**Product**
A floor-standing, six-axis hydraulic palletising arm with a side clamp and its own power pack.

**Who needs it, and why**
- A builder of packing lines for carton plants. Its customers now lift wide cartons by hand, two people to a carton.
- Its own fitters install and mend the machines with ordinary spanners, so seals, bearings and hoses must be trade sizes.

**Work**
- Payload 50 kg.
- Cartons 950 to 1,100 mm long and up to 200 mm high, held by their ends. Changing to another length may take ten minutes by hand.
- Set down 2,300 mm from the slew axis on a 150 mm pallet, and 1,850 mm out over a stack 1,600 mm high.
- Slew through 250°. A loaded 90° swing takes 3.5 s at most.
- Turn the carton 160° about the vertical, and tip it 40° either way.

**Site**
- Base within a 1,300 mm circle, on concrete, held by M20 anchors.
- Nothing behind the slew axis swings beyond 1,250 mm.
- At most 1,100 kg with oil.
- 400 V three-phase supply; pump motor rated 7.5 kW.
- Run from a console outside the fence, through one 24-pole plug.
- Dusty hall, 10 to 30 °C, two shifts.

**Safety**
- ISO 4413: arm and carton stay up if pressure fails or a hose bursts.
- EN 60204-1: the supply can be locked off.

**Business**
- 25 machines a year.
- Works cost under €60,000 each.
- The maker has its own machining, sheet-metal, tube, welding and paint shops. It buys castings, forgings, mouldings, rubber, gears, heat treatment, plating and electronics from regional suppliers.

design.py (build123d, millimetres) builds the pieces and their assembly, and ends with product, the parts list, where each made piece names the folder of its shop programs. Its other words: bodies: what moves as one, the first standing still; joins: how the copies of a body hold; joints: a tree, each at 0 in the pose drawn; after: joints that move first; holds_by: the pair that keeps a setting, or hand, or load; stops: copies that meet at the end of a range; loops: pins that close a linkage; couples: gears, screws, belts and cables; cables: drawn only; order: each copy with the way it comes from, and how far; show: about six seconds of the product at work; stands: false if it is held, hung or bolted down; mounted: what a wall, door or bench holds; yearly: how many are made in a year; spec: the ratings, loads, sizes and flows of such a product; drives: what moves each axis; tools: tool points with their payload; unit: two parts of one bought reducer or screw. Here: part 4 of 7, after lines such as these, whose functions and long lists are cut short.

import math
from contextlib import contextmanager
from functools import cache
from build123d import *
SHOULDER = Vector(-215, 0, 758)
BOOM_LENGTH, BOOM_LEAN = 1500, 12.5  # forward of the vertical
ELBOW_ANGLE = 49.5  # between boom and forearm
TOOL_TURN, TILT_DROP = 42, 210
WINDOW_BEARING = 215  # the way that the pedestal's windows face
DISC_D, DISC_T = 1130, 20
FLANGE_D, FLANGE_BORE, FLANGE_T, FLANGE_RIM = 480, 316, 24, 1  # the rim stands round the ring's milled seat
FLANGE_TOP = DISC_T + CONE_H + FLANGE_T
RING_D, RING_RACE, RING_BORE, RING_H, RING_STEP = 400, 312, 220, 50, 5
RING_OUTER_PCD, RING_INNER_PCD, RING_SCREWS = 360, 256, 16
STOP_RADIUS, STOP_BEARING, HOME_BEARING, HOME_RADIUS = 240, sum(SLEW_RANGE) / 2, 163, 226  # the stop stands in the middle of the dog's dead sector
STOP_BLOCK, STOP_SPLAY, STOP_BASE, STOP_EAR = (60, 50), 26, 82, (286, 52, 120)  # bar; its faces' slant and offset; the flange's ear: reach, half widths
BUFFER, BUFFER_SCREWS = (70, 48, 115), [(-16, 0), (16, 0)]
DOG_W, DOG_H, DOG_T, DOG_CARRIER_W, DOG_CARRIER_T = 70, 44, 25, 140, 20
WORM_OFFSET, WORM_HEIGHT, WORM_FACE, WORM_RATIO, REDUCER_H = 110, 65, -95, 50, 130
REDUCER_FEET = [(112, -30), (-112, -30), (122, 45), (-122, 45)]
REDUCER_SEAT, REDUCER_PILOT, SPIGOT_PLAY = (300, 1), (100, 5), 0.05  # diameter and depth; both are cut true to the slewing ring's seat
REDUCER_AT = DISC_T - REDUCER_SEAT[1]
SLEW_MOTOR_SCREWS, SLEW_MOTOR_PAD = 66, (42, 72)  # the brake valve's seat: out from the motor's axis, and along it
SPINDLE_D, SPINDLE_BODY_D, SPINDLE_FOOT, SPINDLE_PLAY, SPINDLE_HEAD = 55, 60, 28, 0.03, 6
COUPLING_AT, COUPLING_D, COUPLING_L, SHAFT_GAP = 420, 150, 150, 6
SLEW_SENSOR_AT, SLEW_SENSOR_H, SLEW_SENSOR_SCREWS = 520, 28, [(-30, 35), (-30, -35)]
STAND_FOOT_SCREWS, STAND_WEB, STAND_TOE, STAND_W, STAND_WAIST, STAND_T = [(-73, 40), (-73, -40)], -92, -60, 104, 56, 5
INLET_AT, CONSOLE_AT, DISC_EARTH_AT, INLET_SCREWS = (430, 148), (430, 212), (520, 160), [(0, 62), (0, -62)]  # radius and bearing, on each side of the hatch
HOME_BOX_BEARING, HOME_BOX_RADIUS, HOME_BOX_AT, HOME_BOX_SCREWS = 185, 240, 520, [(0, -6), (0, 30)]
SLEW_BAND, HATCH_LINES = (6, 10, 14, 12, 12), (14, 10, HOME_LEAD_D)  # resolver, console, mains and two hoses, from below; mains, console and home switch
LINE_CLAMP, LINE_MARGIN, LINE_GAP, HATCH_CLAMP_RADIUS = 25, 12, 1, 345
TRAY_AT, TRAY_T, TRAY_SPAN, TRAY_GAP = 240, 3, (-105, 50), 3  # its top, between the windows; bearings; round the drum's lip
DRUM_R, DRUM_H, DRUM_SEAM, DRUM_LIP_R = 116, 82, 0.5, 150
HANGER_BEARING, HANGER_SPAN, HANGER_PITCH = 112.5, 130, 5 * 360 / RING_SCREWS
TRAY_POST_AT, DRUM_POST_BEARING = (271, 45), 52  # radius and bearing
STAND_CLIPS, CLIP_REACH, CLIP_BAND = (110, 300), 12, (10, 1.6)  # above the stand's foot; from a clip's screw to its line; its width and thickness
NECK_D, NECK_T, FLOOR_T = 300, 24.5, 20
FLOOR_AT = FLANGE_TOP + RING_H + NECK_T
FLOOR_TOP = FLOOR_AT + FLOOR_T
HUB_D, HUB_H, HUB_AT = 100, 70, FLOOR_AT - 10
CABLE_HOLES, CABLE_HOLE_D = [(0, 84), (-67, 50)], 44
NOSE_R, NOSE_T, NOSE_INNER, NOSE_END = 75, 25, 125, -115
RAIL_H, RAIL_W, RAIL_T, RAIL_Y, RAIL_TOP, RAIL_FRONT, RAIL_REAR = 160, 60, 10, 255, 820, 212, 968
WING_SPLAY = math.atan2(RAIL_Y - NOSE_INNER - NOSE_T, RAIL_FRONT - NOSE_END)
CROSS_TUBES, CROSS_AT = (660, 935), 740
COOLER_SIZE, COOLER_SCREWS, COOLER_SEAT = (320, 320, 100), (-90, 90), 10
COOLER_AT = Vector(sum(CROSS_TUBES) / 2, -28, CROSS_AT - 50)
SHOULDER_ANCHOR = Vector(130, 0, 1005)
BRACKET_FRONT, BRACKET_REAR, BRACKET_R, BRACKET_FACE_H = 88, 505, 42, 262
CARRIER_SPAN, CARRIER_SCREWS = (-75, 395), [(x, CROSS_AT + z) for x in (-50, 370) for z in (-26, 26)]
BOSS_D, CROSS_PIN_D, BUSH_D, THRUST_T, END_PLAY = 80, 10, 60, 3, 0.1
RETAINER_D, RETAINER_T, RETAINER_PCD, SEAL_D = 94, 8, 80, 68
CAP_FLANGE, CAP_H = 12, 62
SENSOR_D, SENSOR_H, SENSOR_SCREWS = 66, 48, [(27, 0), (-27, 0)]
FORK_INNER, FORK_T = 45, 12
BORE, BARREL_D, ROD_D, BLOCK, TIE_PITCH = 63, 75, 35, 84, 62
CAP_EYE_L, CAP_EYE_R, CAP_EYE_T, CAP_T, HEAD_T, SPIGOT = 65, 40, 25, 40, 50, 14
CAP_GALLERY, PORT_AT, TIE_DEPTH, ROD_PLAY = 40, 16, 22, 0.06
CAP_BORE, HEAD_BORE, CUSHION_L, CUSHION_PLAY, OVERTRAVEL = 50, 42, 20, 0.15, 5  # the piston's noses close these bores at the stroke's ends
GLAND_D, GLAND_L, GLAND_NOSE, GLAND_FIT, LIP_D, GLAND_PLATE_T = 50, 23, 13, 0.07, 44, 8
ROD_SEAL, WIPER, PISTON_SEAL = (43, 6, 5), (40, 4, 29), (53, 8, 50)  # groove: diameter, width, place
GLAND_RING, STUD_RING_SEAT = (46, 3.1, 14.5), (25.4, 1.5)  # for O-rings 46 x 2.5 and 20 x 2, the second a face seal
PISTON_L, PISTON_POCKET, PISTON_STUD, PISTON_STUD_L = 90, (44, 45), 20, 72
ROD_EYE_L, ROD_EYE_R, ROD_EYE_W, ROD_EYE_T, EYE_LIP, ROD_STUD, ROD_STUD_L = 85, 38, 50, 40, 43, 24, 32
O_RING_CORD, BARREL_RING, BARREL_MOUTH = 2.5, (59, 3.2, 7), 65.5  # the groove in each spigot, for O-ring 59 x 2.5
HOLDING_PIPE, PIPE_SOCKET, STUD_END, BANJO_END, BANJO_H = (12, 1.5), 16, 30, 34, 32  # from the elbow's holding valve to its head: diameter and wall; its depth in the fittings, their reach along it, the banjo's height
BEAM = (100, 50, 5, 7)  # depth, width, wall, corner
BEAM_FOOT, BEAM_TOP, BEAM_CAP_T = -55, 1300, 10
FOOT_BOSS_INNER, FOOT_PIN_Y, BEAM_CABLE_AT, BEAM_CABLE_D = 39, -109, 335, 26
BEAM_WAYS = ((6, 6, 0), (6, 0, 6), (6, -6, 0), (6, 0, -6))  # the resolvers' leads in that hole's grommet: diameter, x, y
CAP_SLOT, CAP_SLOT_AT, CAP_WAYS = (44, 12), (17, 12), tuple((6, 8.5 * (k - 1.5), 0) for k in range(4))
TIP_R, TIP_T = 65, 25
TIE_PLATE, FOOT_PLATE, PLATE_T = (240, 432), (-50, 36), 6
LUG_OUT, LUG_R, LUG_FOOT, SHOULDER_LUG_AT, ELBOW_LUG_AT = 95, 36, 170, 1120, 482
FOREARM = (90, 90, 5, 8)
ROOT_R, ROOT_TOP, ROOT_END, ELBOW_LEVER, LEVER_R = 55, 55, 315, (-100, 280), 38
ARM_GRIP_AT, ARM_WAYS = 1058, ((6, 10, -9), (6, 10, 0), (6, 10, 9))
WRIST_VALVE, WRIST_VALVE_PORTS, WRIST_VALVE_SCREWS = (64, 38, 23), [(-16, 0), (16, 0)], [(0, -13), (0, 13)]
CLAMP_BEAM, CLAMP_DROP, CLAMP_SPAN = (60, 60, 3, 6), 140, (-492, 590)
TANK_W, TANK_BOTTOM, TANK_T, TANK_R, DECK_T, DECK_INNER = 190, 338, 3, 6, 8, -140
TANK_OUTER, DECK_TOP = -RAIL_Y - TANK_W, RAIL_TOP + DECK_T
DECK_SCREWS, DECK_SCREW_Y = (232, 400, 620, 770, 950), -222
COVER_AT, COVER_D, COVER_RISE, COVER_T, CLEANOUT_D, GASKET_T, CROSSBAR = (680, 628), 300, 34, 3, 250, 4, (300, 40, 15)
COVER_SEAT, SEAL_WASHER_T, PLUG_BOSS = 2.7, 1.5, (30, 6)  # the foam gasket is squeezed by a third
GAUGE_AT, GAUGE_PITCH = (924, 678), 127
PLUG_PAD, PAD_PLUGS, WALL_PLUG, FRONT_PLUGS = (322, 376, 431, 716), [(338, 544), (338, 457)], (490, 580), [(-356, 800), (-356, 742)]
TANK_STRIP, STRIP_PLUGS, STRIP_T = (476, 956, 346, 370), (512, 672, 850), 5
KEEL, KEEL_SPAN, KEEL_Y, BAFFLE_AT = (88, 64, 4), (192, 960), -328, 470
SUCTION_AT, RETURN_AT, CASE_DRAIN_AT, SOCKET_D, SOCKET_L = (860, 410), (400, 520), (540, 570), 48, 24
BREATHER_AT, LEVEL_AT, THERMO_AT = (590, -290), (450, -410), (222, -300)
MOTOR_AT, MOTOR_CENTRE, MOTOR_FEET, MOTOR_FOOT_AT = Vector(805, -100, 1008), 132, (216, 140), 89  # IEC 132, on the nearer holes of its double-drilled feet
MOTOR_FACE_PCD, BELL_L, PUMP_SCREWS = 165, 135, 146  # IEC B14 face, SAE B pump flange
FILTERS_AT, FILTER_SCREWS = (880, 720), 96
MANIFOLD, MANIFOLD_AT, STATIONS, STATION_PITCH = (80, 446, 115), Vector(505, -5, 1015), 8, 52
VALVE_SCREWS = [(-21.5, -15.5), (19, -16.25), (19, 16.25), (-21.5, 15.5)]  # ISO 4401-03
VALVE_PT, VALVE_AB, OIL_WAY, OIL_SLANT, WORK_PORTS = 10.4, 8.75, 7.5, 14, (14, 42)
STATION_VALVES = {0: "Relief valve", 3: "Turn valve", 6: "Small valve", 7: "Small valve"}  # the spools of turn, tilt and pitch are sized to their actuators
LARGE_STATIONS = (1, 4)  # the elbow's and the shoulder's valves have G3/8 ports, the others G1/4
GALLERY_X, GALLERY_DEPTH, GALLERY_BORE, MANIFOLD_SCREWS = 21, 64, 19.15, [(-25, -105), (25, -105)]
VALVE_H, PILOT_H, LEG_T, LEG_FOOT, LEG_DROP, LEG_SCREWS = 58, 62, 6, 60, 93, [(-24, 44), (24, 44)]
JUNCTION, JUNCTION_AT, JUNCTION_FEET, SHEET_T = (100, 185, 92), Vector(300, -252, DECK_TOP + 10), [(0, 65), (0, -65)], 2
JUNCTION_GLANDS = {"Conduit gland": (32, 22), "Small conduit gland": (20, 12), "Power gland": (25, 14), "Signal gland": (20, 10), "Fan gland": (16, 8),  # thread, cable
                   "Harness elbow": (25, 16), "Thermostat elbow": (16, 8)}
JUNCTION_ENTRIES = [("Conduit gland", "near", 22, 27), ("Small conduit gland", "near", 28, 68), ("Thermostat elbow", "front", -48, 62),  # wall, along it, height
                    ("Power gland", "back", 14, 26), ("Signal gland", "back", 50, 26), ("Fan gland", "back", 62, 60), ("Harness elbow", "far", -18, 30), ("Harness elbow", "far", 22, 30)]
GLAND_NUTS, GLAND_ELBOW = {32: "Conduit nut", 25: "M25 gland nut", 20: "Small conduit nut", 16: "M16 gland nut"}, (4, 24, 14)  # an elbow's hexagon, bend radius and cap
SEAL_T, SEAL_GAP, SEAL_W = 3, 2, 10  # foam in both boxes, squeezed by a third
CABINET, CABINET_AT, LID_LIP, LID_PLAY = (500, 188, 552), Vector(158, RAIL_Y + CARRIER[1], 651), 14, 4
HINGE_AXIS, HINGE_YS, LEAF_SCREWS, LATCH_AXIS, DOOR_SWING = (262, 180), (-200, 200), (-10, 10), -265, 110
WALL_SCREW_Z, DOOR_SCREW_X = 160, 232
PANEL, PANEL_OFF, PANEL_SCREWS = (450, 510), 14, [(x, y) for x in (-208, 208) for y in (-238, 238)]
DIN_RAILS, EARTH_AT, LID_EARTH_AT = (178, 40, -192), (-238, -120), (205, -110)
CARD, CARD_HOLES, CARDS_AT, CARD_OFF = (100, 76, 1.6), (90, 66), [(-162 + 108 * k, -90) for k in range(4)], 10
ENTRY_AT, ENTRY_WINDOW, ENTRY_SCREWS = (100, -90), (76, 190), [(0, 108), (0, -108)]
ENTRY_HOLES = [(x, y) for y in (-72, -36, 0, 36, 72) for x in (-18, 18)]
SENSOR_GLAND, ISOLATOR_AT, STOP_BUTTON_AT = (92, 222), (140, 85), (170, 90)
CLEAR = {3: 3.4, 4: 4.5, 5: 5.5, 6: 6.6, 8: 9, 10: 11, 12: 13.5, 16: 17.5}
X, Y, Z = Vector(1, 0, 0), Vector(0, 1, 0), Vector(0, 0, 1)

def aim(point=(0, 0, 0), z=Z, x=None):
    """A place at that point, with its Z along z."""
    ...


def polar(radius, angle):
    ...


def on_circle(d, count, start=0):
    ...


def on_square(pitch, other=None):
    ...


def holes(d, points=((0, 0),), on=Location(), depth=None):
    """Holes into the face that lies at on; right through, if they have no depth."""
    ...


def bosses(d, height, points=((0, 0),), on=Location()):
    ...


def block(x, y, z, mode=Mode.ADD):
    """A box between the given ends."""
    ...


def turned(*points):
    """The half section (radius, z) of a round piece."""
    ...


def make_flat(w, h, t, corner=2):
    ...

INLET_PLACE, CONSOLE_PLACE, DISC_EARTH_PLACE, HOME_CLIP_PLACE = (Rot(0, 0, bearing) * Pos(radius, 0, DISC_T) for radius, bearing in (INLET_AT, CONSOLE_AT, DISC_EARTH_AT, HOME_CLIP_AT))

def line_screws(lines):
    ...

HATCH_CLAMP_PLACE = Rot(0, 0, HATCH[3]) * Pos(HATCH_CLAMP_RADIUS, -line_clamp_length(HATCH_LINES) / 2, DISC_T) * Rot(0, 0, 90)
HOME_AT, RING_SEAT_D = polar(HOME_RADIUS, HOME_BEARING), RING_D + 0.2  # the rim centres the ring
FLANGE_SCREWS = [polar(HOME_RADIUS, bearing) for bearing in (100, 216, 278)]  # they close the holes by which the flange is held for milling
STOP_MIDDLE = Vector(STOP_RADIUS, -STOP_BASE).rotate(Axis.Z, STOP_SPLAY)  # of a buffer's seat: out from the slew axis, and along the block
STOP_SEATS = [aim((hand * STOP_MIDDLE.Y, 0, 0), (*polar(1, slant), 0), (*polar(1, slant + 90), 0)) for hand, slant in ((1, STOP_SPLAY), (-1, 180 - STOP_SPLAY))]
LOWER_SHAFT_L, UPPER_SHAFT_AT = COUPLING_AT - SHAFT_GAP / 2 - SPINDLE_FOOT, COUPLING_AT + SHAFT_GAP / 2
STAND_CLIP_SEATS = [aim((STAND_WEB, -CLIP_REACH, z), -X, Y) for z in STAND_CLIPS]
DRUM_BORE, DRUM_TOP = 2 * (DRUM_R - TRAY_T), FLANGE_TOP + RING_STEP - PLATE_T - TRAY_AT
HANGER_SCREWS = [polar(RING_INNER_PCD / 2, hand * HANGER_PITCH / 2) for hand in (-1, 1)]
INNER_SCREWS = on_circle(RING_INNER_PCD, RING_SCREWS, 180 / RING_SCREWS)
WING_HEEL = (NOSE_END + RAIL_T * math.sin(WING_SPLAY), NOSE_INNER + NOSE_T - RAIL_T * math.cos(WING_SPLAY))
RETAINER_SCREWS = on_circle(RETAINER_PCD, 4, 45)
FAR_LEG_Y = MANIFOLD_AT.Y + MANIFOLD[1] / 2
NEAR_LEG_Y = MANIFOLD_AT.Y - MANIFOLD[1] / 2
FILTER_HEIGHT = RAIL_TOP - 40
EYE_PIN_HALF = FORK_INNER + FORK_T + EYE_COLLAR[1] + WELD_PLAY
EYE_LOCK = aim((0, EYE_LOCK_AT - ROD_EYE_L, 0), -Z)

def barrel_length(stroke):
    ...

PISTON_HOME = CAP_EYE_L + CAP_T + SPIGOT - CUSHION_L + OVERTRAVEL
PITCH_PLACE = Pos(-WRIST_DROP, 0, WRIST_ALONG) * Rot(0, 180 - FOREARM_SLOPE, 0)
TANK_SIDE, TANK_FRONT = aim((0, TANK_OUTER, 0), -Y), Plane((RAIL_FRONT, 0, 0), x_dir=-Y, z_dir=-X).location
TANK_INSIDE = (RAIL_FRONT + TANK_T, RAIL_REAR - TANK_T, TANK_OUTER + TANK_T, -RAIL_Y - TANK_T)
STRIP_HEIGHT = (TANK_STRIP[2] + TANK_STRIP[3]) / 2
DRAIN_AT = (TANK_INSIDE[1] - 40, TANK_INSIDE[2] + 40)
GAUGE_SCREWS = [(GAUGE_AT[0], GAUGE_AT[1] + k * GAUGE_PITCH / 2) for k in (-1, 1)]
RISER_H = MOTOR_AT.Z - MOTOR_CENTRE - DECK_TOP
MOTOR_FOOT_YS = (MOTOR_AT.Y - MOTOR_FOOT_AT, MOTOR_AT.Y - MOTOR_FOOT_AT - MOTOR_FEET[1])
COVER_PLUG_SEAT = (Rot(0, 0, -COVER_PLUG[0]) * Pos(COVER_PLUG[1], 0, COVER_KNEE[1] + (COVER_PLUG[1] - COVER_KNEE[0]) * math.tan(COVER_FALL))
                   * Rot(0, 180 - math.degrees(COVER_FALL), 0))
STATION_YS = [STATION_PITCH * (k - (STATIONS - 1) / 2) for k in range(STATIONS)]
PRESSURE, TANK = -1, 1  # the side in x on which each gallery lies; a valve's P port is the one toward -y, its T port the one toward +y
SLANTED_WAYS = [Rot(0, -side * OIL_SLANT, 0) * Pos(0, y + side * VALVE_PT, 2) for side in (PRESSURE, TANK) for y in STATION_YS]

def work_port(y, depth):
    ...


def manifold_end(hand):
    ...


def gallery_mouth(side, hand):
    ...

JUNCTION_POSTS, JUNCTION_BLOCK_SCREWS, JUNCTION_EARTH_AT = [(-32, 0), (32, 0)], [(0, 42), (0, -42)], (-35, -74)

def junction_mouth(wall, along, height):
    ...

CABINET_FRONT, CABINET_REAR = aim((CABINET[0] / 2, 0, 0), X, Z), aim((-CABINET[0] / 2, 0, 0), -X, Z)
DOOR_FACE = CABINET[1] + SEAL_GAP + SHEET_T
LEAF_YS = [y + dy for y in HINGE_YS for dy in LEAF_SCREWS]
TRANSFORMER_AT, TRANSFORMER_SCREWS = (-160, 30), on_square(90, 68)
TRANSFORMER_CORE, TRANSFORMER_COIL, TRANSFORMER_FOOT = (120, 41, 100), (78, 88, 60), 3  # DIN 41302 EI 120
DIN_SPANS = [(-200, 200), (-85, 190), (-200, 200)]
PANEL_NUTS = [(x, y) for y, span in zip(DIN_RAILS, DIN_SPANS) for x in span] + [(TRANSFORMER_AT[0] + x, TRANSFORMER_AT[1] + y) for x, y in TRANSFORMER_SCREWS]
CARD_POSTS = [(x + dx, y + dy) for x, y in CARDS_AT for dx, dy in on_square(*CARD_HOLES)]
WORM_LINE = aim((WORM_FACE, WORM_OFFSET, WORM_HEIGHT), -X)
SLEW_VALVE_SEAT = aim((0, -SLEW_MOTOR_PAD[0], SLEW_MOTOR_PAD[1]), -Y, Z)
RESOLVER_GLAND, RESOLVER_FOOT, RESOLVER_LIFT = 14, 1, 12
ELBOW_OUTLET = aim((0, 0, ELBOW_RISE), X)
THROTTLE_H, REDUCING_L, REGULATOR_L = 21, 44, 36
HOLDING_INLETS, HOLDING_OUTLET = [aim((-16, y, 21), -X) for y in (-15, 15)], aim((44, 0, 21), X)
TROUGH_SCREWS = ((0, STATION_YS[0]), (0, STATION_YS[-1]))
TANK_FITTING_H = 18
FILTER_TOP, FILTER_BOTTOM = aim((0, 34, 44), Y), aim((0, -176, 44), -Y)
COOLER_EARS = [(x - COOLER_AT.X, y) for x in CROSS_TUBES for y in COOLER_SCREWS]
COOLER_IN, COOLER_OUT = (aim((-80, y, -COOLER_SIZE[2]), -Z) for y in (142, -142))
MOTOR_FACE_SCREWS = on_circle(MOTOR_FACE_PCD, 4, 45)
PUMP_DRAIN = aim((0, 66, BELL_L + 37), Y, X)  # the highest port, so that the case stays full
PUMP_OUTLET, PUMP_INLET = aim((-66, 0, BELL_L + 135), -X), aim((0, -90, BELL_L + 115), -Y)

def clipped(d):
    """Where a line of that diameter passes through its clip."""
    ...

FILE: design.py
@cache
def make_line_clip(d):
    with BuildPart() as clip:
        width, t = CLIP_BAND
        block((-width / 2, CLIP_REACH), (-width / 2, width / 2), (0, 2 * t))
        bosses(d + 2 * t, width, on=clipped(d) * Pos(0, 0, -width / 2))
        holes(d, on=clipped(d))
        holes(CLEAR[4])
    return clip.part


@cache
def make_floor_grommet(ways):
    with BuildPart() as grommet:
        r = CABLE_HOLE_D / 2 + 0.3
        revolve(turned((0, 3), (r + 3, 3), (r + 3, 0), (r, 0), (r, -FLOOR_T), (r - 2, -FLOOR_T - 3), (0, -FLOOR_T - 3)))
        for d, x, y in ways:
            holes(d, [(x, y)])
    return grommet.part


@cache
def make_beam_grommet():
    """A lip on each side of the beam's wall keeps it in while the leads flex."""
    with BuildPart() as grommet:
        r, wall = BEAM_CABLE_D / 2 + 0.3, BEAM[2]
        revolve(turned((0, 3), (r + 3, 3), (r + 3, 0), (r, 0), (r, -wall), (r + 1, -wall), (r - 2, -wall - 3), (0, -wall - 3)))
        for d, x, y in BEAM_WAYS:
            holes(d, [(x, y)])
    return grommet.part


@cache
def make_slot_grommet():
    with BuildPart() as grommet:
        with BuildSketch():
            SlotOverall(CAP_SLOT[0] + 0.6, CAP_SLOT[1] + 0.6)
        extrude(amount=BEAM_CAP_T)
        for d, x, y in CAP_WAYS:
            holes(d, [(x, y)])
    return grommet.part


@cache
def make_tube_bung():
    with BuildPart() as bung:
        w, h, wall, corner = FOREARM
        add(make_flat(w - 2 * wall + 0.6, h - 2 * wall + 0.6, 16, corner - wall + 0.3))
        for d, x, y in ARM_WAYS:
            holes(d, [(x, y)])
    return bung.part


@cache
def make_entry_plate():
    with BuildPart() as plate:
        add(make_flat(ENTRY_WINDOW[0] + 16, 2 * ENTRY_SCREWS[0][1] + 18, 10, 8))
        holes(19, ENTRY_HOLES)
        holes(CLEAR[5], ENTRY_SCREWS)
    return plate.part


# ---------------------------------------------------------------- where each copy stands, in the order of assembly

AT, BODIES, JOINS, ORDER = {}, {"base": []}, [], []
BENCHES = [ORDER]


def towards(place, way):
    return (place * Pos(Vector(way))).position - place.position


def listed(vector):
    return [round(v, 4) + 0.0 for v in vector]


def stand(body, name, place):
    AT.setdefault(name, []).append(place)
    BODIES.setdefault(body, []).append(f"{name}-{len(AT[name])}")
    return BODIES[body][-1]


def put(body, name, *places, way=Z, travel=200, **words):
    """Places copies of a piece; each comes in from way, in its own coordinates."""
    copies, steps = [stand(body, name, place) for place in places], {}
    for copy, place in zip(copies, places):
        steps.setdefault(tuple(listed(towards(place, way))), []).append(copy)
    BENCHES[-1] += [{"put": some, **(words or {"from": list(side), "travel": travel})} for side, some in steps.items()]
    return copies


def put_unit(*parts, way=Z, travel=200, **words):
    """The (body, name, place) parts of one bought unit, which go in together."""
    copies = [stand(*part) for part in parts]
    BENCHES[-1].append({"put": copies, **(words or {"from": listed(towards(parts[0][2], way)), "travel": travel})})
    return copies


@contextmanager
def bench(name, *path):
    """What is put inside is built aside, and then comes in along the path."""
    BENCHES.append([])
    yield
    ORDER.append({"group": name, "steps": BENCHES.pop()})
    if path:
        bring(name, *path)


def bring(name, *path):
    moves = {"path": [listed(p) for p in path]} if path[1:] else {"from": listed(path[0].normalized()), "travel": round(path[0].length)}
    BENCHES[-1].append({"put": ["@" + name], **moves})


def join(kind, copies, *others):
    JOINS.extend([copy, other, kind] for copy in copies for other in others)


def join_each(kind, copies, others):
    JOINS.extend([copy, other, kind] for copy, other in zip(copies, others))


def at_each(place, points, z=0):
    return [place * Pos(x, y, z) for x, y in points]


def upright(y):
    """For a plate that is drawn in XY and stands in XZ: it reaches from y toward -Y."""
    return Pos(0, y, 0) * Rot(90, 0, 0)


def both_sides(place, inner, t):
    return place * upright(-inner), place * upright(inner + t)


def outward(place, y):
    return place * aim(Y * -y, -Y), place * aim(Y * y, Y)


def key_in(shaft, d, key, middle):
    return shaft * aim((d / 2 - key[3], 0, middle), X, Z)


FLIP = Rot(180, 0, 0)
HERE = Location()
PEDESTAL = Rot(0, 0, WINDOW_BEARING)
BOOM = Pos(SHOULDER) * Rot(0, -BOOM_LEAN, 0)
ELBOW = BOOM * Pos(0, 0, BOOM_LENGTH)
ARM = ELBOW * Rot(0, ELBOW_ANGLE - 180, 0)
WRIST = ARM * PITCH_PLACE
TOOL = WRIST * Rot(0, 0, TOOL_TURN - 90)
TILT = TOOL * Pos(0, 0, -TILT_DROP)
CLAMP = TILT * Pos(0, 0, -CLAMP_DROP)
CABINET_PLACE = aim(CABINET_AT, Y, -X)
MOTOR = aim(MOTOR_AT, Y, -X)


def fit_resolver(fixed, moving, place, shaft, screw="Resolver screw"):
    case, rotor = put_unit((fixed, "Resolver", place), (moving, "Resolver rotor", place), travel=120)
    join("clamp", [rotor], shaft)
    put(fixed, screw, *at_each(place, SENSOR_SCREWS, RESOLVER_FOOT), travel=120)
    return place


def fit_twin_valve(body, name, case, seat, outlet):
    """Screws a holding valve onto an actuator; gives the places of its two elbows, which point along outlet in the case."""
    put(body, name, case * seat)
    put(body, "Valve screw", *at_each(case * seat, WRIST_VALVE_SCREWS, WRIST_VALVE[2]))
    elbows = [case * aim(port.position, towards(seat, Z), outlet) for port in at_each(seat, WRIST_VALVE_PORTS, WRIST_VALVE[2])]
    put(body, "Hose elbow", *elbows)
    return elbows


def fit_line_clamp(body, name, place, lines, **words):
    put(body, name, place, travel=60, **words)
    put(body, "Line clamp screw", *at_each(place, line_screws(lines), LINE_CLAMP), travel=60, **words)
    return place


# pedestal
disc, = put("base", "Base disc", PEDESTAL)
TRAY_POST = Rot(0, 0, TRAY_POST_AT[1]) * aim((TRAY_POST_AT[0], 0, TRAY_AT), -X, Z)
with bench("cone", Z * 100):
    cable_tray, = put("base", "Cable tray", Pos(0, 0, TRAY_AT - TRAY_T))
    join("weld", put("base", "Band post", TRAY_POST, way=X), cable_tray)
    cone, = put("base", "Cone", PEDESTAL * Pos(0, 0, DISC_T), travel=400)
    join("weld", [cable_tray], cone)
HOME_BOX = Rot(0, 0, HOME_BOX_BEARING) * aim((HOME_BOX_RADIUS, 0, HOME_BOX_AT), X)
flange, = put("base", "Top flange", Pos(0, 0, FLANGE_TOP - FLANGE_T))
join("weld", [disc, flange], cone)
join("weld", put("base", "Switch plate", HOME_BOX * Pos(0, 0, -PLATE_T), travel=400), flange)

STOP_PLACE = Rot(0, 0, STOP_BEARING) * Pos(STOP_MIDDLE.X, 0, FLANGE_TOP + FLANGE_RIM + STOP_BLOCK[1] / 2) * Rot(0, 0, 90)
join("weld", put("base", "Stop block", STOP_PLACE), flange)

HOME_CLIP = PEDESTAL * HOME_CLIP_PLACE
put("base", "Home lead clip", HOME_CLIP, travel=60)
put("base", "Clip screw", HOME_CLIP * Pos(0, 0, 2 * CLIP_BAND[1]), travel=60)

REDUCER = PEDESTAL * Pos(0, 0, REDUCER_AT)
WORM = REDUCER * WORM_LINE
with bench("slew drive", Z * (REDUCER_PILOT[1] + REDUCER_SEAT[1] + 1), towards(PEDESTAL, X * -700)):
    reducer = put_unit(("base", "Reducer housing", REDUCER), ("turret", "Worm wheel", Pos(0, 0, REDUCER_AT)), ("worm", "Worm", WORM))
    slew_motor = put_unit(("base", "Slew motor", WORM), ("worm", "Slew motor rotor", WORM))
    put("base", "Slew motor screw", *at_each(WORM, on_square(SLEW_MOTOR_SCREWS), 14))
    SLEW_PORTS = fit_twin_valve("base", "Slew valve", WORM, SLEW_VALVE_SEAT, -X)
put("base", "Reducer screw", *at_each(REDUCER, REDUCER_FEET, 20), travel=700)
drive_shaft, = put("turret", "Drive shaft", Pos(0, 0, SPINDLE_FOOT), travel=700)
coupling, = put("turret", "Slew coupling", Pos(0, 0, COUPLING_AT), travel=400)
join("clamp", [reducer[1], coupling], drive_shaft)
STAND = REDUCER * Pos(0, 0, REDUCER_H)
LEAD_CLIPS = [STAND * seat for seat in STAND_CLIP_SEATS]
with bench("sensor stand", towards(PEDESTAL, X * -20), Z * 600):
    put("base", "Sensor stand", STAND)
    put("base", "Lead clip", *LEAD_CLIPS)
    put("base", "Clip screw", *[clip * Pos(0, 0, 2 * CLIP_BAND[1]) for clip in LEAD_CLIPS])
put("base", "M8 screw", *at_each(REDUCER, STAND_FOOT_SCREWS, REDUCER_H + STAND_T), travel=600)
slew_sensor = put_unit(("base", "Slew resolver", PEDESTAL * Pos(0, 0, SLEW_SENSOR_AT)), ("turret", "Slew resolver rotor", Pos(0, 0, SLEW_SENSOR_AT)))
put("base", "Slew resolver screw", *at_each(PEDESTAL, SLEW_SENSOR_SCREWS, SLEW_SENSOR_AT + SLEW_SENSOR_H))
TRAY_CLAMP = fit_line_clamp("base", "Band clamp", TRAY_POST * Pos(0, 0, PLATE_T), SLEW_BAND, path=[listed(towards(TRAY_POST, Z * 118)), [0, 0, 500]])
DRUM, DRUM_POST = Rot(0, 0, HANGER_BEARING) * Pos(0, 0, TRAY_AT), Rot(0, 0, DRUM_POST_BEARING) * aim((DRUM_R, 0, TRAY_AT), X, Z)
with bench("slewing ring", Z * 450):
    lip, = put("turret", "Drum lip", DRUM * Pos(0, 0, -TRAY_T))
    drum, = put("turret", "Cable drum", DRUM)
    join("weld", [lip] + put("turret", "Drum hanger", DRUM * Pos(0, 0, DRUM_TOP)), drum)
    join("weld", put("turret", "Band post", DRUM_POST), lip, drum)
    DRUM_CLAMP = fit_line_clamp("turret", "Band clamp", DRUM_POST * Pos(0, 0, PLATE_T), SLEW_BAND)
    put_unit(("base", "Slewing ring outer", Pos(0, 0, FLANGE_TOP)), ("turret", "Slewing ring inner", Pos(0, 0, FLANGE_TOP)))
    put("turret", "Hanger screw", *[p * FLIP for p in at_each(DRUM, HANGER_SCREWS, DRUM_TOP)], travel=60)
put("base", "Outer ring screw", *at_each(HERE, on_circle(RING_OUTER_PCD, RING_SCREWS, 180 / RING_SCREWS), FLANGE_TOP + RING_H - RING_STEP - 17))
BUFFER_SEATS = [STOP_PLACE * seat for seat in STOP_SEATS]
put("base", "Slew buffer", *BUFFER_SEATS)
put("base", "Buffer screw", *[p for seat in BUFFER_SEATS for p in at_each(seat, BUFFER_SCREWS, 4)])
put("base", "Flange screw", *at_each(HERE, FLANGE_SCREWS, FLANGE_TOP + FLANGE_RIM))
HOME_SWITCH = Pos(*HOME_AT, FLANGE_TOP + 8)
put("base", "Home switch", HOME_SWITCH)
put("base", "Switch nut", Pos(*HOME_AT, FLANGE_TOP + FLANGE_RIM))
put("base", "Home box", HOME_BOX, travel=400)
put("base", "M5 screw", *at_each(HOME_BOX, HOME_BOX_SCREWS, 4), travel=400)
INLET, CONSOLE, DISC_EARTH = (PEDESTAL * place for place in (INLET_PLACE, CONSOLE_PLACE, DISC_EARTH_PLACE))
for name, place in (("Mains inlet", INLET), ("Console socket", CONSOLE)):
    put("base", name, place, travel=700)
    put("base", "M6 screw", *at_each(place, INLET_SCREWS, 4), travel=700)
put("base", "Earth screw", DISC_EARTH)
HATCH_CLAMP = fit_line_clamp("base", "Hatch clamp", PEDESTAL * HATCH_CLAMP_PLACE, HATCH_LINES)

# turret
with bench("turret frame", Z * 300):
    floor, = put("turret", "Turret floor", Pos(0, 0, FLOOR_AT))
    neck, = put("turret", "Turret neck", Pos(0, 0, FLOOR_AT - NECK_T), way=-Z)
    hub, = put("turret", "Turret hub", Pos(0, 0, HUB_AT))
    join("weld", [neck, hub], floor)
    carrier, = put("turret", "Dog carrier", Pos(0, 0, FLOOR_AT - DOG_CARRIER_T) * Rot(0, 0, 180), way=-Z)
    join("weld", [carrier], floor, neck)
    join("weld", put("turret", "Slew dog", Pos(-STOP_RADIUS, 0, FLOOR_AT - DOG_CARRIER_T - DOG_H / 2) * upright(DOG_T / 2), way=-Y), carrier)
    sides = put("turret", "Bracket side", *both_sides(Pos(SHOULDER_ANCHOR), FORK_INNER, FORK_T), way=Y, travel=400)
    join("weld", sides, floor)
    join("weld", put("turret", "Bracket face", aim((BRACKET_FRONT - RAIL_T, 0, FLOOR_TOP + BRACKET_FACE_H / 2), X), way=Y, travel=400), floor, *sides)
    rails = put("turret", "Tank rail", Pos(0, -RAIL_Y, RAIL_TOP), way=-Y) + put("turret", "Filter rail", Pos(0, RAIL_Y, RAIL_TOP), way=Y)
    join("weld", rails, floor)
    join("weld", put("turret", "Cross tube", *[aim((x, RAIL_T - RAIL_Y, CROSS_AT), Y, Z) for x in CROSS_TUBES], way=Y, travel=400), *rails)
    splay = math.degrees(WING_SPLAY)
    wings = put("turret", "Turret wing", Pos(WING_HEEL[0], -WING_HEEL[1]) * Rot(0, 0, -splay) * upright(0), Pos(*WING_HEEL) * Rot(0, 0, splay) * upright(RAIL_T), way=Y, travel=400)
    join("weld", wings, floor)
    join_each("weld", wings, rails)
    noses = put("turret", "Turret nose", *both_sides(Pos(SHOULDER), NOSE_INNER, NOSE_T), way=-X)
    join("weld", noses, floor)
    join_each("weld", noses, wings)
    join("weld", put("turret", "Box carrier", Pos(0, CABINET_AT.Y, CROSS_AT), way=Y), rails[1])
    join("weld", put("turret", "Leg pad", Pos(MANIFOLD_AT.X, FAR_LEG_Y, RAIL_TOP), travel=300), rails[1])
put("turret", "Inner ring screw", *at_each(HERE, INNER_SCREWS, FLOOR_TOP), travel=450)
for name, point in zip(("Hose grommet", "Lead grommet"), CABLE_HOLES):
    join("press", put("turret", name, Pos(*point, FLOOR_TOP), travel=350), floor)
locking_bush, = put("turret", "Locking bush", Pos(0, 0, HUB_AT + HUB_H), travel=350)
turret_spindle, = put("turret", "Turret spindle", Pos(0, 0, UPPER_SHAFT_AT), travel=700)
join("clamp", [locking_bush], hub)
join("clamp", [locking_bush, slew_sensor[1], coupling], turret_spindle)

# tank, motor and pump
SOCKETS = [aim((x, -RAIL_Y - TANK_T - 6, z), Y) for x, z in (SUCTION_AT, RETURN_AT, CASE_DRAIN_AT)]
TANK_FITTINGS = {"Strainer": "Suction hose end", "Return diffuser": "Main hose end", "Drain bush": "Large hose end"}
SUCTION_END, RETURN_END, CASE_DRAIN_END = (socket * Pos(0, 0, SOCKET_L + TANK_FITTING_H) for socket in SOCKETS)
COVER = TANK_SIDE * Pos(*COVER_AT, COVER_SEAT + COVER_RISE + COVER_T) * FLIP
with bench("tank", Z * 20, Y * -450):
    shell, = put("turret", "Tank shell", HERE)
    bottom, = put("turret", "Tank bottom", Pos(0, 0, TANK_BOTTOM), way=-Z)
    bar, = put("turret", "Cover bar", TANK_SIDE * Pos(*COVER_AT, -TANK_T - CROSSBAR[2]), way=-Z, travel=300)
    join("weld", [shell] + put("turret", "Cover boss", TANK_SIDE * Pos(*COVER_AT, -TANK_T)), bar)
    baffle, = put("turret", "Tank baffle", aim((BAFFLE_AT, (TANK_INSIDE[2] + TANK_INSIDE[3]) / 2, TANK_BOTTOM + TANK_T), X), way=Y, travel=550)
    join("weld", [bottom], shell)
    join("weld", [baffle], shell, bottom)
    WALL_PLUGS, DRAIN = [TANK_SIDE * Pos(*WALL_PLUG), *at_each(TANK_FRONT, [(-y, z) for y, z in FRONT_PLUGS])], aim((*DRAIN_AT, TANK_BOTTOM), -Z)
    join_each("weld", put("turret", "Plug boss", *[p * FLIP * Pos(0, 0, TANK_T) for p in (*WALL_PLUGS, DRAIN)], path=[[15, 15, 15], [0, 300, 0]]), [shell] * len(WALL_PLUGS) + [bottom])
    back, = put("turret", "Tank back", upright(-RAIL_Y), way=-Z)
    join("weld", [back], shell, bottom)
    join("weld", put("turret", "Tank socket", *SOCKETS), back)
    deck, = put("turret", "Tank deck", Pos(0, 0, RAIL_TOP))
    join("weld", [deck], shell, back)
    join("weld", put("turret", "Motor riser", *[Pos(MOTOR_AT.X + x * MOTOR_FEET[0] / 2, 0, DECK_TOP + RISER_H) for x in (-1, 1)]), deck)
    join("weld", put("turret", "Tank keel", aim((KEEL_SPAN[0], KEEL_Y, TANK_BOTTOM - KEEL[0] / 2), X, -Z), way=X), bottom)
    join("weld", put("turret", "Plug pad", TANK_SIDE) + put("turret", "Tank strip", TANK_SIDE), shell)
    put("turret", "Tank plug", *at_each(TANK_SIDE, PAD_PLUGS + [(x, STRIP_HEIGHT) for x in STRIP_PLUGS], STRIP_T), *WALL_PLUGS, DRAIN)
    put("turret", "Level gauge", TANK_SIDE * Pos(*GAUGE_AT))
    put("turret", "Gauge bolt", *at_each(TANK_SIDE, GAUGE_SCREWS, 14))
    for x, z in GAUGE_SCREWS:
        put("turret", "M10 nut", aim((x, TANK_INSIDE[2], z), Y), path=[[0, 30, 0], [COVER_AT[0] - x, 0, COVER_AT[1] + 70 - z], [0, -150, 0]])
    for (name, end), socket in zip(TANK_FITTINGS.items(), SOCKETS):
        put("turret", name, socket * Pos(0, 0, SOCKET_L), travel=300)
        put("turret", end, socket * Pos(0, 0, SOCKET_L + TANK_FITTING_H))
    put("turret", "Cover gasket", TANK_SIDE * Pos(*COVER_AT))
    put("turret", "Cleanout cover", COVER, way=-Z)
    put("turret", "Cover seal washer", COVER * FLIP)
    put("turret", "Cover bolt", COVER * FLIP * Pos(0, 0, SEAL_WASHER_T))
    put("turret", "Tank plug", COVER * COVER_PLUG_SEAT)
    put("turret", "Breather", Pos(*BREATHER_AT, DECK_TOP))
    put("turret", "Level switch", Pos(*LEVEL_AT, DECK_TOP), travel=300)
    put("turret", "Oil thermostat", Pos(*THERMO_AT, DECK_TOP), travel=400)
put("turret", "M8 long screw", *at_each(HERE, [(x, DECK_SCREW_Y) for x in DECK_SCREWS], DECK_TOP), travel=300)
with bench("pump set", Z * 400):
    motor = put_unit(("turret", "Pump motor", MOTOR), ("turret", "Motor cowl", MOTOR), ("pump shaft", "Motor rotor", MOTOR))
    put("pump shaft", "Pump coupling", MOTOR)
    put("pump shaft", "Coupling set screw", MOTOR * aim((0, 31, 42), Y), travel=250)
    put("turret", "Bell housing", MOTOR)
    put("turret", "M10 screw", *at_each(MOTOR, MOTOR_FACE_SCREWS, 12))
    put_unit(("turret", "Pump", MOTOR), ("pump shaft", "Pump rotor", MOTOR))
    put("turret", "M12 screw", *at_each(MOTOR, [(x * PUMP_SCREWS / 2, 0) for x in (-1, 1)], BELL_L + 14), travel=30)
    put("turret", "Main hose end", MOTOR * PUMP_OUTLET)
    put("turret", "Suction hose end", MOTOR * PUMP_INLET)
    put("turret", "Large hose elbow", MOTOR * PUMP_DRAIN)
for hand in (-1, 1):
    put("turret", "Motor bolt", *at_each(HERE, [(MOTOR_AT.X + hand * MOTOR_FEET[0] / 2, y) for y in MOTOR_FOOT_YS], DECK_TOP + RISER_H + 15), path=[[0, 0, 27], [hand * 70, 0, 0], [0, 0, 400]])
FILTERS = [aim((x, RAIL_Y, FILTER_HEIGHT), Y, -X) for x in FILTERS_AT]
for name, place in zip(("Pressure filter", "Return filter"), FILTERS):
    put("turret", name, place)
    put("turret", "M8 long screw", *at_each(place, [(x * FILTER_SCREWS / 2, 0) for x in (-1, 1)], 8))
    put("turret", "Main hose end", place * FILTER_TOP, place * FILTER_BOTTOM, travel=400)
COOLER = Pos(COOLER_AT)
put("turret", "Oil cooler", COOLER, path=[listed(Z * -140), listed(X * 450)])
put("turret", "M6 screw", *[p * FLIP for p in at_each(COOLER, COOLER_EARS, -COOLER_SEAT)], travel=420)
put("turret", "Main hose end", COOLER * COOLER_IN, COOLER * COOLER_OUT, travel=300)

# valve bank and junction box
BANK = Pos(MANIFOLD_AT)
LEGS = [Pos(MANIFOLD_AT.X, FAR_LEG_Y, DECK_TOP), Pos(MANIFOLD_AT.X, NEAR_LEG_Y, DECK_TOP) * Rot(0, 0, 180)]
WORK = [[BANK * work_port(y, depth) for depth in WORK_PORTS] for y in STATION_YS[1:]]
FEED_PORT, RETURN_PORT, SWITCH_PORT, PLUG_PORT = (BANK * gallery_mouth(side, hand) for hand in (1, -1) for side in (PRESSURE, TANK))
TROUGH_PLACE = BANK * Pos(0, 0, VALVE_H + PILOT_H)

OIL_WAYS = [(FEED_PORT * Pos(0, 0, -20), BANK * SLANTED_WAYS[STATIONS - 1] * Pos(0, 0, -8)), (BANK * SLANTED_WAYS[-1] * Pos(0, 0, -8), RETURN_PORT * Pos(0, 0, -20))]  # pump to a valve's P, and its T to the tank
with bench("valve bank", Z * 400):
    put("turret", "Manifold", BANK)
    put("turret", "Valve leg", *LEGS, way=Y)
    put("turret", "M8 long screw", *[p for hand in (1, -1) for p in at_each(BANK * manifold_end(hand), MANIFOLD_SCREWS, LEG_T)])
    for k, y in enumerate(STATION_YS):
        put_unit(*[("turret", f"{STATION_VALVES.get(k, 'Valve')} {part}", BANK * Pos(0, y)) for part in ("body", "pilot")])
    put("turret", "Valve screw", *at_each(BANK, [(x, station + y) for station in STATION_YS for x, y in VALVE_SCREWS], 22))
    put("turret", "Valve trough", TROUGH_PLACE)
    put("turret", "M5 screw", *at_each(TROUGH_PLACE, TROUGH_SCREWS, 4))
    put("turret", "Reducing valve", WORK[1][1])  # in the line that shuts the clamp
    WORK[1][1] *= Pos(0, 0, REDUCING_L)
    put("turret", "Flow regulator", *WORK[4])  # in both lines of the slew
    WORK[4] = [port * Pos(0, 0, REGULATOR_L) for port in WORK[4]]
    for k, ports in enumerate(WORK, 1):
        put("turret", "Large hose end" if k in LARGE_STATIONS else "Hose end", *ports)
put("turret", "M8 screw", *[p for leg in LEGS for p in at_each(leg, LEG_SCREWS, LEG_T)], travel=400)
put("turret", "Main hose end", FEED_PORT, RETURN_PORT, travel=300)
put("turret", "Pressure switch", SWITCH_PORT, travel=300)
put("turret", "Gallery plug", PLUG_PORT, travel=300)
JUNCTION_PLACE = Pos(JUNCTION_AT)
JUNCTION_EARTH = JUNCTION_PLACE * Pos(*JUNCTION_EARTH_AT, SHEET_T)
JUNCTION_MOUTHS = [JUNCTION_PLACE * junction_mouth(wall, *point) * Rot(0, 0, 180 * (wall == "front")) for _, wall, *point in JUNCTION_ENTRIES]  # the front's elbow points down
MOTOR_GLAND, LEVEL_GLAND, THERMO_GLAND, POWER_GLAND, SIGNAL_GLAND, FAN_GLAND, *HARNESS_GLANDS = JUNCTION_MOUTHS
put("turret", "Junction spacer", *at_each(JUNCTION_PLACE, JUNCTION_FEET, -10), travel=400)
with bench("junction tray", Z * 400):
    tray, = put("turret", "Junction tray", JUNCTION_PLACE)
    join("press", put("turret", "Small clinch nut", *[p * FLIP for p in at_each(JUNCTION_PLACE, JUNCTION_POSTS + JUNCTION_BLOCK_SCREWS)]), tray)
    join("weld", put("turret", "Junction front", JUNCTION_PLACE, way=-X) + put("turret", "Junction back", JUNCTION_PLACE, way=X), tray)
    put("turret", "Earth screw", JUNCTION_EARTH * FLIP * Pos(0, 0, SHEET_T))
    put("turret", "Earth nut", JUNCTION_EARTH)
    for (name, *_), mouth in zip(JUNCTION_ENTRIES, JUNCTION_MOUTHS):
        put("turret", name, mouth, travel=100)
        put("turret", GLAND_NUTS[JUNCTION_GLANDS[name][0]], mouth * FLIP * Pos(0, 0, SHEET_T), path=[listed(towards(mouth, Z * -30)), [0, 0, 300]])
put("turret", "Junction screw", *at_each(JUNCTION_PLACE, JUNCTION_FEET, SHEET_T), travel=400)
put("turret", "Junction terminals", JUNCTION_PLACE * Pos(0, 0, SHEET_T), travel=400)
put("turret", "M4 screw", *at_each(JUNCTION_PLACE, JUNCTION_BLOCK_SCREWS, SHEET_T + 4), travel=400)
put("turret", "Junction pillar", *at_each(JUNCTION_PLACE, JUNCTION_POSTS, SHEET_T), travel=400)
with bench("junction hood", Z * 400):
    hood, = put("turret", "Junction hood", JUNCTION_PLACE * Pos(0, 0, JUNCTION[2] - SHEET_T))
    join("glue", put("turret", "Junction seal", JUNCTION_PLACE * Pos(0, 0, JUNCTION[2] - SHEET_T - SEAL_T), way=-Z), hood)
put("turret", "M4 screw", *at_each(JUNCTION_PLACE, JUNCTION_POSTS, JUNCTION[2]), travel=400)

# control box
PANEL_FACE = CABINET_PLACE * Pos(0, 0, PANEL_OFF + SHEET_T)
ENTRY = CABINET_PLACE * CABINET_REAR * Pos(*ENTRY_AT)
GLAND = CABINET_PLACE * CABINET_FRONT * Pos(SENSOR_GLAND[0], -SENSOR_GLAND[1])
EARTH = CABINET_PLACE * Pos(*EARTH_AT, SHEET_T)
LID_FACE, ISOLATOR_SEAT = CABINET_PLACE * Pos(0, 0, DOOR_FACE), CABINET_PLACE * CABINET_REAR * Pos(*ISOLATOR_AT)
LID_EARTH = LID_FACE * Pos(*LID_EARTH_AT, -SHEET_T) * FLIP
WALL_FIXINGS = [CABINET_PLACE * aim((hand * CABINET[0] / 2, y, WALL_SCREW_Z), X * hand) for hand in (1, -1) for y in LEAF_YS]
DOOR_FIXINGS = at_each(LID_FACE, [(DOOR_SCREW_X, y) for y in LEAF_YS])
HINGES, LATCHES = at_each(CABINET_PLACE, [(HINGE_AXIS[0], y) for y in HINGE_YS], HINGE_AXIS[1]), dict(zip(("lower latch", "upper latch"), at_each(LID_FACE, [(LATCH_AXIS, y) for y in HINGE_YS])))
DEVICES = {"Fuse holder": (0, 150, (54, 82, 70, 3)), "Contactor": (0, 90, (45, 84, 92, 3)), "Overload relay": (0, 38, (45, 76, 88, 3)),  # rail, place, sizes
           "Safety relay": (0, -12, (45, 100, 112, 4)), "Power supply": (0, -108, (110, 124, 118, 4)), "Control fuse": (0, -181, (35, 82, 70, 2)),
           "Controller": (1, 50, (240, 110, 76, 12)), "Terminal strip": (2, -12, (350, 52, 48, 24)), "Branch fuses": (2, 175, (24, 56, 52, 3))}
END_BRACKET = (8, 44, 36, 1)
END_BRACKETS = [(0, -203), (0, -48.5), (0, 181), (1, -74), (1, 174), (2, -191), (2, 191)]  # rail, place
DEVICE_AT = {name: PANEL_FACE * Pos(x, DIN_RAILS[row]) for name, (row, x, _) in DEVICES.items()}
CARDS = at_each(PANEL_FACE, CARDS_AT, CARD_OFF - SHEET_T)
with bench("cabinet", Y * 300):
    cabinet, = put("turret", "Cabinet shell", CABINET_PLACE)
    ends = [CABINET_PLACE * upright(y) for y in (CABINET[2] / 2, SHEET_T - CABINET[2] / 2)]
    join("weld", put("turret", "Cabinet end", *ends, way=Y, travel=250), cabinet)
    join("press", put("turret", "Panel standoff", *at_each(CABINET_PLACE, PANEL_SCREWS), way=-Z), cabinet)
    for fixing in WALL_FIXINGS + at_each(ENTRY, ENTRY_SCREWS):
        join("press", put("turret", "Clinch nut", fixing * FLIP * Pos(0, 0, SHEET_T), path=[listed(towards(fixing, Z * -20)), [0, 160, 0]]), cabinet)
    put("turret", "Earth screw", EARTH * FLIP * Pos(0, 0, SHEET_T))
    put("turret", "Earth nut", EARTH, travel=250)
    put("turret", "Entry plate", ENTRY)
    put("turret", "Entry screw", *at_each(ENTRY, ENTRY_SCREWS, 10))
    put("turret", "Cable gland", GLAND)
    put("turret", "Gland nut", GLAND * FLIP * Pos(0, 0, SHEET_T), path=[[20, 0, 0], [0, 150, 0]])
put("turret", "Carrier screw", *[aim((x, CABINET_AT.Y + SHEET_T, z), Y) for x, z in CARRIER_SCREWS], travel=250)
with bench("gear panel", Y * 250):
    panel, = put("turret", "Gear panel", PANEL_FACE * Pos(0, 0, -SHEET_T))
    join("press", put("turret", "Card standoff", *at_each(PANEL_FACE, CARD_POSTS, -SHEET_T), way=-Z), panel)
    join("press", put("turret", "Small clinch nut", *[p * FLIP for p in at_each(PANEL_FACE, PANEL_NUTS, -SHEET_T)]), panel)
    din_rails = [put("turret", name, PANEL_FACE * Pos(0, y))[0] for name, y in zip(("DIN rail", "Short DIN rail", "DIN rail"), DIN_RAILS)]
    put("turret", "Panel screw", *at_each(PANEL_FACE, [(x, y) for y, span in zip(DIN_RAILS, DIN_SPANS) for x in span], 1))
    for x, row, name in sorted([(x, row, name) for name, (row, x, _) in DEVICES.items()] + [(x, row, "End bracket") for row, x in END_BRACKETS]):
        join("clamp", put("turret", name, PANEL_FACE * Pos(x, DIN_RAILS[row]), way=X, travel=450), din_rails[row])
    put("turret", "Transformer", PANEL_FACE * Pos(*TRANSFORMER_AT))
    put("turret", "Transformer screw", *at_each(PANEL_FACE * Pos(*TRANSFORMER_AT), TRANSFORMER_SCREWS, TRANSFORMER_FOOT))
    put("turret", "Valve card", *CARDS)
    put("turret", "Card screw", *at_each(PANEL_FACE, CARD_POSTS, CARD_OFF - SHEET_T + CARD[2]))
put("turret", "M5 screw", *at_each(PANEL_FACE, PANEL_SCREWS), travel=250)
put("turret", "Isolator", ISOLATOR_SEAT, travel=100)
put("turret", "Isolator contacts", ISOLATOR_SEAT * Pos(0, 0, -SHEET_T) * FLIP, path=[[-30, 0, 0], [0, 150, 0]])
with bench("cabinet lid", Y * 150):
    door, = put("door", "Cabinet lid", CABINET_PLACE)
    join("press", put("door", "Clinch nut", *[fixing * FLIP * Pos(0, 0, SHEET_T) for fixing in DOOR_FIXINGS]), door)
    join("glue", put("door", "Door gasket", LID_FACE * Pos(0, 0, -SHEET_T - SEAL_T), way=-Z), door)
    put("door", "Earth screw", LID_FACE * Pos(*LID_EARTH_AT))
    put("door", "Earth nut", LID_EARTH)
    put("door", "Stop button", LID_FACE * Pos(*STOP_BUTTON_AT))
    put("door", "Stop button contacts", LID_FACE * Pos(*STOP_BUTTON_AT, -SHEET_T) * FLIP)
for place in HINGES:
    put_unit(("turret", "Hinge base", place), ("door", "Hinge leaf", place), way=X)
latches = [put_unit(("turret", "Latch base", place), (body, "Latch finger", place), way=-X, travel=100) for body, place in LATCHES.items()]
put("turret", "M5 screw", *[fixing * Pos(0, 0, 4) for fixing in WALL_FIXINGS], travel=60)
put("door", "M5 screw", *[fixing * Pos(0, 0, 4) for fixing in DOOR_FIXINGS], travel=60)


# boom, forearm and their cylinders
def fit_bushes(body, place, inner, seats, bearing):
    """Presses a bush into each seat from between the two plates."""
    for seat, plate, mouth in zip(seats, both_sides(place, inner, TIP_T), outward(place, inner)):
        join("press", put(body, "Pivot bush", mouth, path=[listed(towards(mouth, Z * -40)), listed(towards(place, X * -200))]), seat)
        put(body, "Grease nipple", plate * aim((*polar(*bearing), TIP_T / 2), (*polar(1, bearing[1]), 0)), travel=40)


def fit_pivot(fixed, place, moving, link, inner, name, boss, cross_pin):
    pin, = put(moving, name, link * aim(z=Y), travel=450)
    join("press", put(moving, "Cross pin", link * aim((-BOSS_D / 2, cross_pin, 0), X), way=-Z, travel=250), pin, boss)
    near, far = outward(place, inner + TIP_T)
    for cover, seat, t in (("Retainer", near, RETAINER_T), ("Sensor cap", far, CAP_FLANGE)):
        with bench(f"{name} {cover}".lower(), towards(seat, Z * 110)):
            holder, = put(fixed, cover, seat)
            join("press", put(fixed, "Dust seal", seat, way=-Z), holder)
        put(fixed, cover + " screw", *at_each(seat, RETAINER_SCREWS, t), travel=100)
    return fit_resolver(fixed, moving, far * Pos(0, 0, CAP_H), pin)


def line_between(anchor, eye):
    return aim(anchor, (eye - anchor).normalized(), Y.cross(eye - anchor).normalized()), (eye - anchor).length


def fit_holding_pipe(body, line, outlet, port):
    """The pipe goes into the stud at the valve, the banjo onto the pipe, and the hollow bolt through the banjo into the head."""
    path = [listed(towards(line, Z * 20)), listed(towards(line, X * 100))]
    stud, = put(body, "Holding pipe stud", outlet, path=path)
    pipe = put(body, "Holding pipe", outlet * Pos(0, 0, STUD_END - PIPE_SOCKET), path=path)
    banjo, = put(body, "Holding pipe banjo", port, path=path)
    join("press", pipe, stud, banjo)
    put(body, "Holding pipe bolt", port * Pos(0, 0, BANJO_H))


def build_cylinder(joint, line, length, stroke, closed, head_turn=0):
    """Builds an arm cylinder on the bench; gives the places of its hose ends."""
    barrel, rod, name = f"{joint} barrel", f"{joint} rod", joint.capitalize()
    cap_at, head_at = line * Pos(0, 0, CAP_EYE_L + CAP_T), line * Pos(0, 0, CAP_EYE_L + CAP_T + barrel_length(stroke)) * Rot(0, 0, head_turn)
    piston_at, gland_at = line * Pos(0, 0, PISTON_HOME + length - closed), head_at * Pos(0, 0, HEAD_T - GLAND_L)
    ports = cap_at * aim((BLOCK / 2, 0, -PORT_AT), X, Z), head_at * aim((BLOCK / 2, 0, PORT_AT), X, -Z)
    ring_at = BARREL_RING[2] + BARREL_RING[1] / 2
    with bench(f"{joint} piston"):
        put(rod, name + " rod", piston_at * Pos(0, 0, PISTON_L))
        put(rod, "Stud O-ring", piston_at * Pos(0, 0, PISTON_L - STUD_RING_SEAT[1] / 2), way=-Z)
        put(rod, "Piston", piston_at, way=-Z)
        put(rod, "Piston nut", piston_at * Pos(0, 0, PISTON_POCKET[1]) * FLIP)
        put(rod, "Piston seal", piston_at * Pos(0, 0, PISTON_SEAL[2]), in_place="opened")  # seals are stretched or folded into their grooves
    with bench(f"{joint} gland"):
        put(barrel, "Gland", gland_at)
        put(barrel, "Rod seal", gland_at * Pos(0, 0, ROD_SEAL[2]), in_place="opened")
        put(barrel, "Wiper", gland_at * Pos(0, 0, WIPER[2] + WIPER[1]) * FLIP, in_place="opened")
        put(barrel, "Gland O-ring", gland_at * Pos(0, 0, GLAND_RING[2] + GLAND_RING[1] / 2), in_place="opened")
    with bench(f"{joint} head"):
        put(barrel, "Cylinder head", head_at * FLIP)
        put(barrel, "Barrel O-ring", head_at * Pos(0, 0, -ring_at), in_place="opened")
    with bench(f"{joint} cylinder"):
        cap, = put(barrel, "Cylinder cap", cap_at)
        eye, = put(barrel, "Cap eye", line * upright(CAP_EYE_T / 2), way=-Y)
        join("weld", [eye], cap)
        put(barrel, "Barrel O-ring", cap_at * Pos(0, 0, ring_at), in_place="opened")
        put(barrel, name + " barrel", cap_at)
        bring(f"{joint} piston", towards(line, Z * 700))
        bring(f"{joint} head", towards(line, Z * 500))
        bring(f"{joint} gland", towards(line, Z * 500))
        put(barrel, "Gland plate", head_at * Pos(0, 0, HEAD_T), travel=500)
        put(barrel, name + " tie rod", *at_each(cap_at, on_square(TIE_PITCH), tie_length(stroke) - TIE_DEPTH), travel=900)
        put(barrel, "M10 nut", *at_each(head_at, on_square(TIE_PITCH), HEAD_T + GLAND_PLATE_T), travel=450)
        eye_at = line * Pos(0, 0, length) * upright(ROD_EYE_T / 2)
        rod_eye, = put(rod, "Rod eye", eye_at, way=Y)
        put(rod, "Eye set screw", eye_at * EYE_LOCK)
        for body, seat, z in ((barrel, eye, 0), (rod, rod_eye, length)):
            place = line * Pos(0, 0, z) * upright(0)
            join("press", put_unit((body, "Eye bearing outer", place), (FORKS[body], "Eye bearing inner", place))[:1], seat)
        # The valve that holds the load is screwed straight into the loaded port: the forearm stands on the cap's oil, the boom hangs on the head's.
        if joint == "elbow":
            put(barrel, "Holding valve", ports[0])
            fit_holding_pipe(barrel, line, ports[0] * HOLDING_OUTLET, ports[1])
            fittings, elbows = [ports[0] * p for p in HOLDING_INLETS], []
        else:
            put(barrel, "Counterbalance valve", ports[1])
            fittings, elbows = [ports[1] * HOLDING_OUTLET], [ports[0] * Rot(0, 0, 180)]
        for fitting in fittings:
            put(barrel, "Large hose end", fitting, path=[listed(towards(fitting, Z * 14)), listed(towards(ports[joint == "shoulder"], Z * 100))])
        put(barrel, "Large hose elbow", *elbows)
    OIL_WAYS.extend((mouth * Pos(0, 0, -4), mouth * Pos(0, 0, (bore - BLOCK) / 2 - 2)) for mouth, bore in zip(ports, (CAP_BORE, HEAD_BORE)))
    return *fittings, *[elbow * ELBOW_OUTLET for elbow in elbows]


def tie_length(stroke):
    return barrel_length(stroke) + HEAD_T + GLAND_PLATE_T + TIE_DEPTH + 12


def pin_eye(body, point):
    place = Pos(point)
    put(body, "Eye spacer", *outward(place, FORK_INNER + FORK_T))
    pin, = put(body, "Cylinder pin", place * upright(0), travel=300)
    join("snap", put(body, "Circlip", *outward(place, EYE_PIN_HALF + 0.05), travel=60), pin)


FORKS = {"shoulder barrel": "turret", "shoulder rod": "boom", "elbow barrel": "boom", "elbow rod": "forearm"}
SHOULDER_EYE, ELBOW_ANCHOR = (BOOM * Pos(LUG_OUT, 0, SHOULDER_LUG_AT)).position, (BOOM * Pos(LUG_OUT, 0, ELBOW_LUG_AT)).position
ELBOW_EYE = (ARM * Pos(ELBOW_LEVER[0], 0, ELBOW_LEVER[1])).position
SHOULDER_LINE, SHOULDER_LENGTH = line_between(SHOULDER_ANCHOR, SHOULDER_EYE)
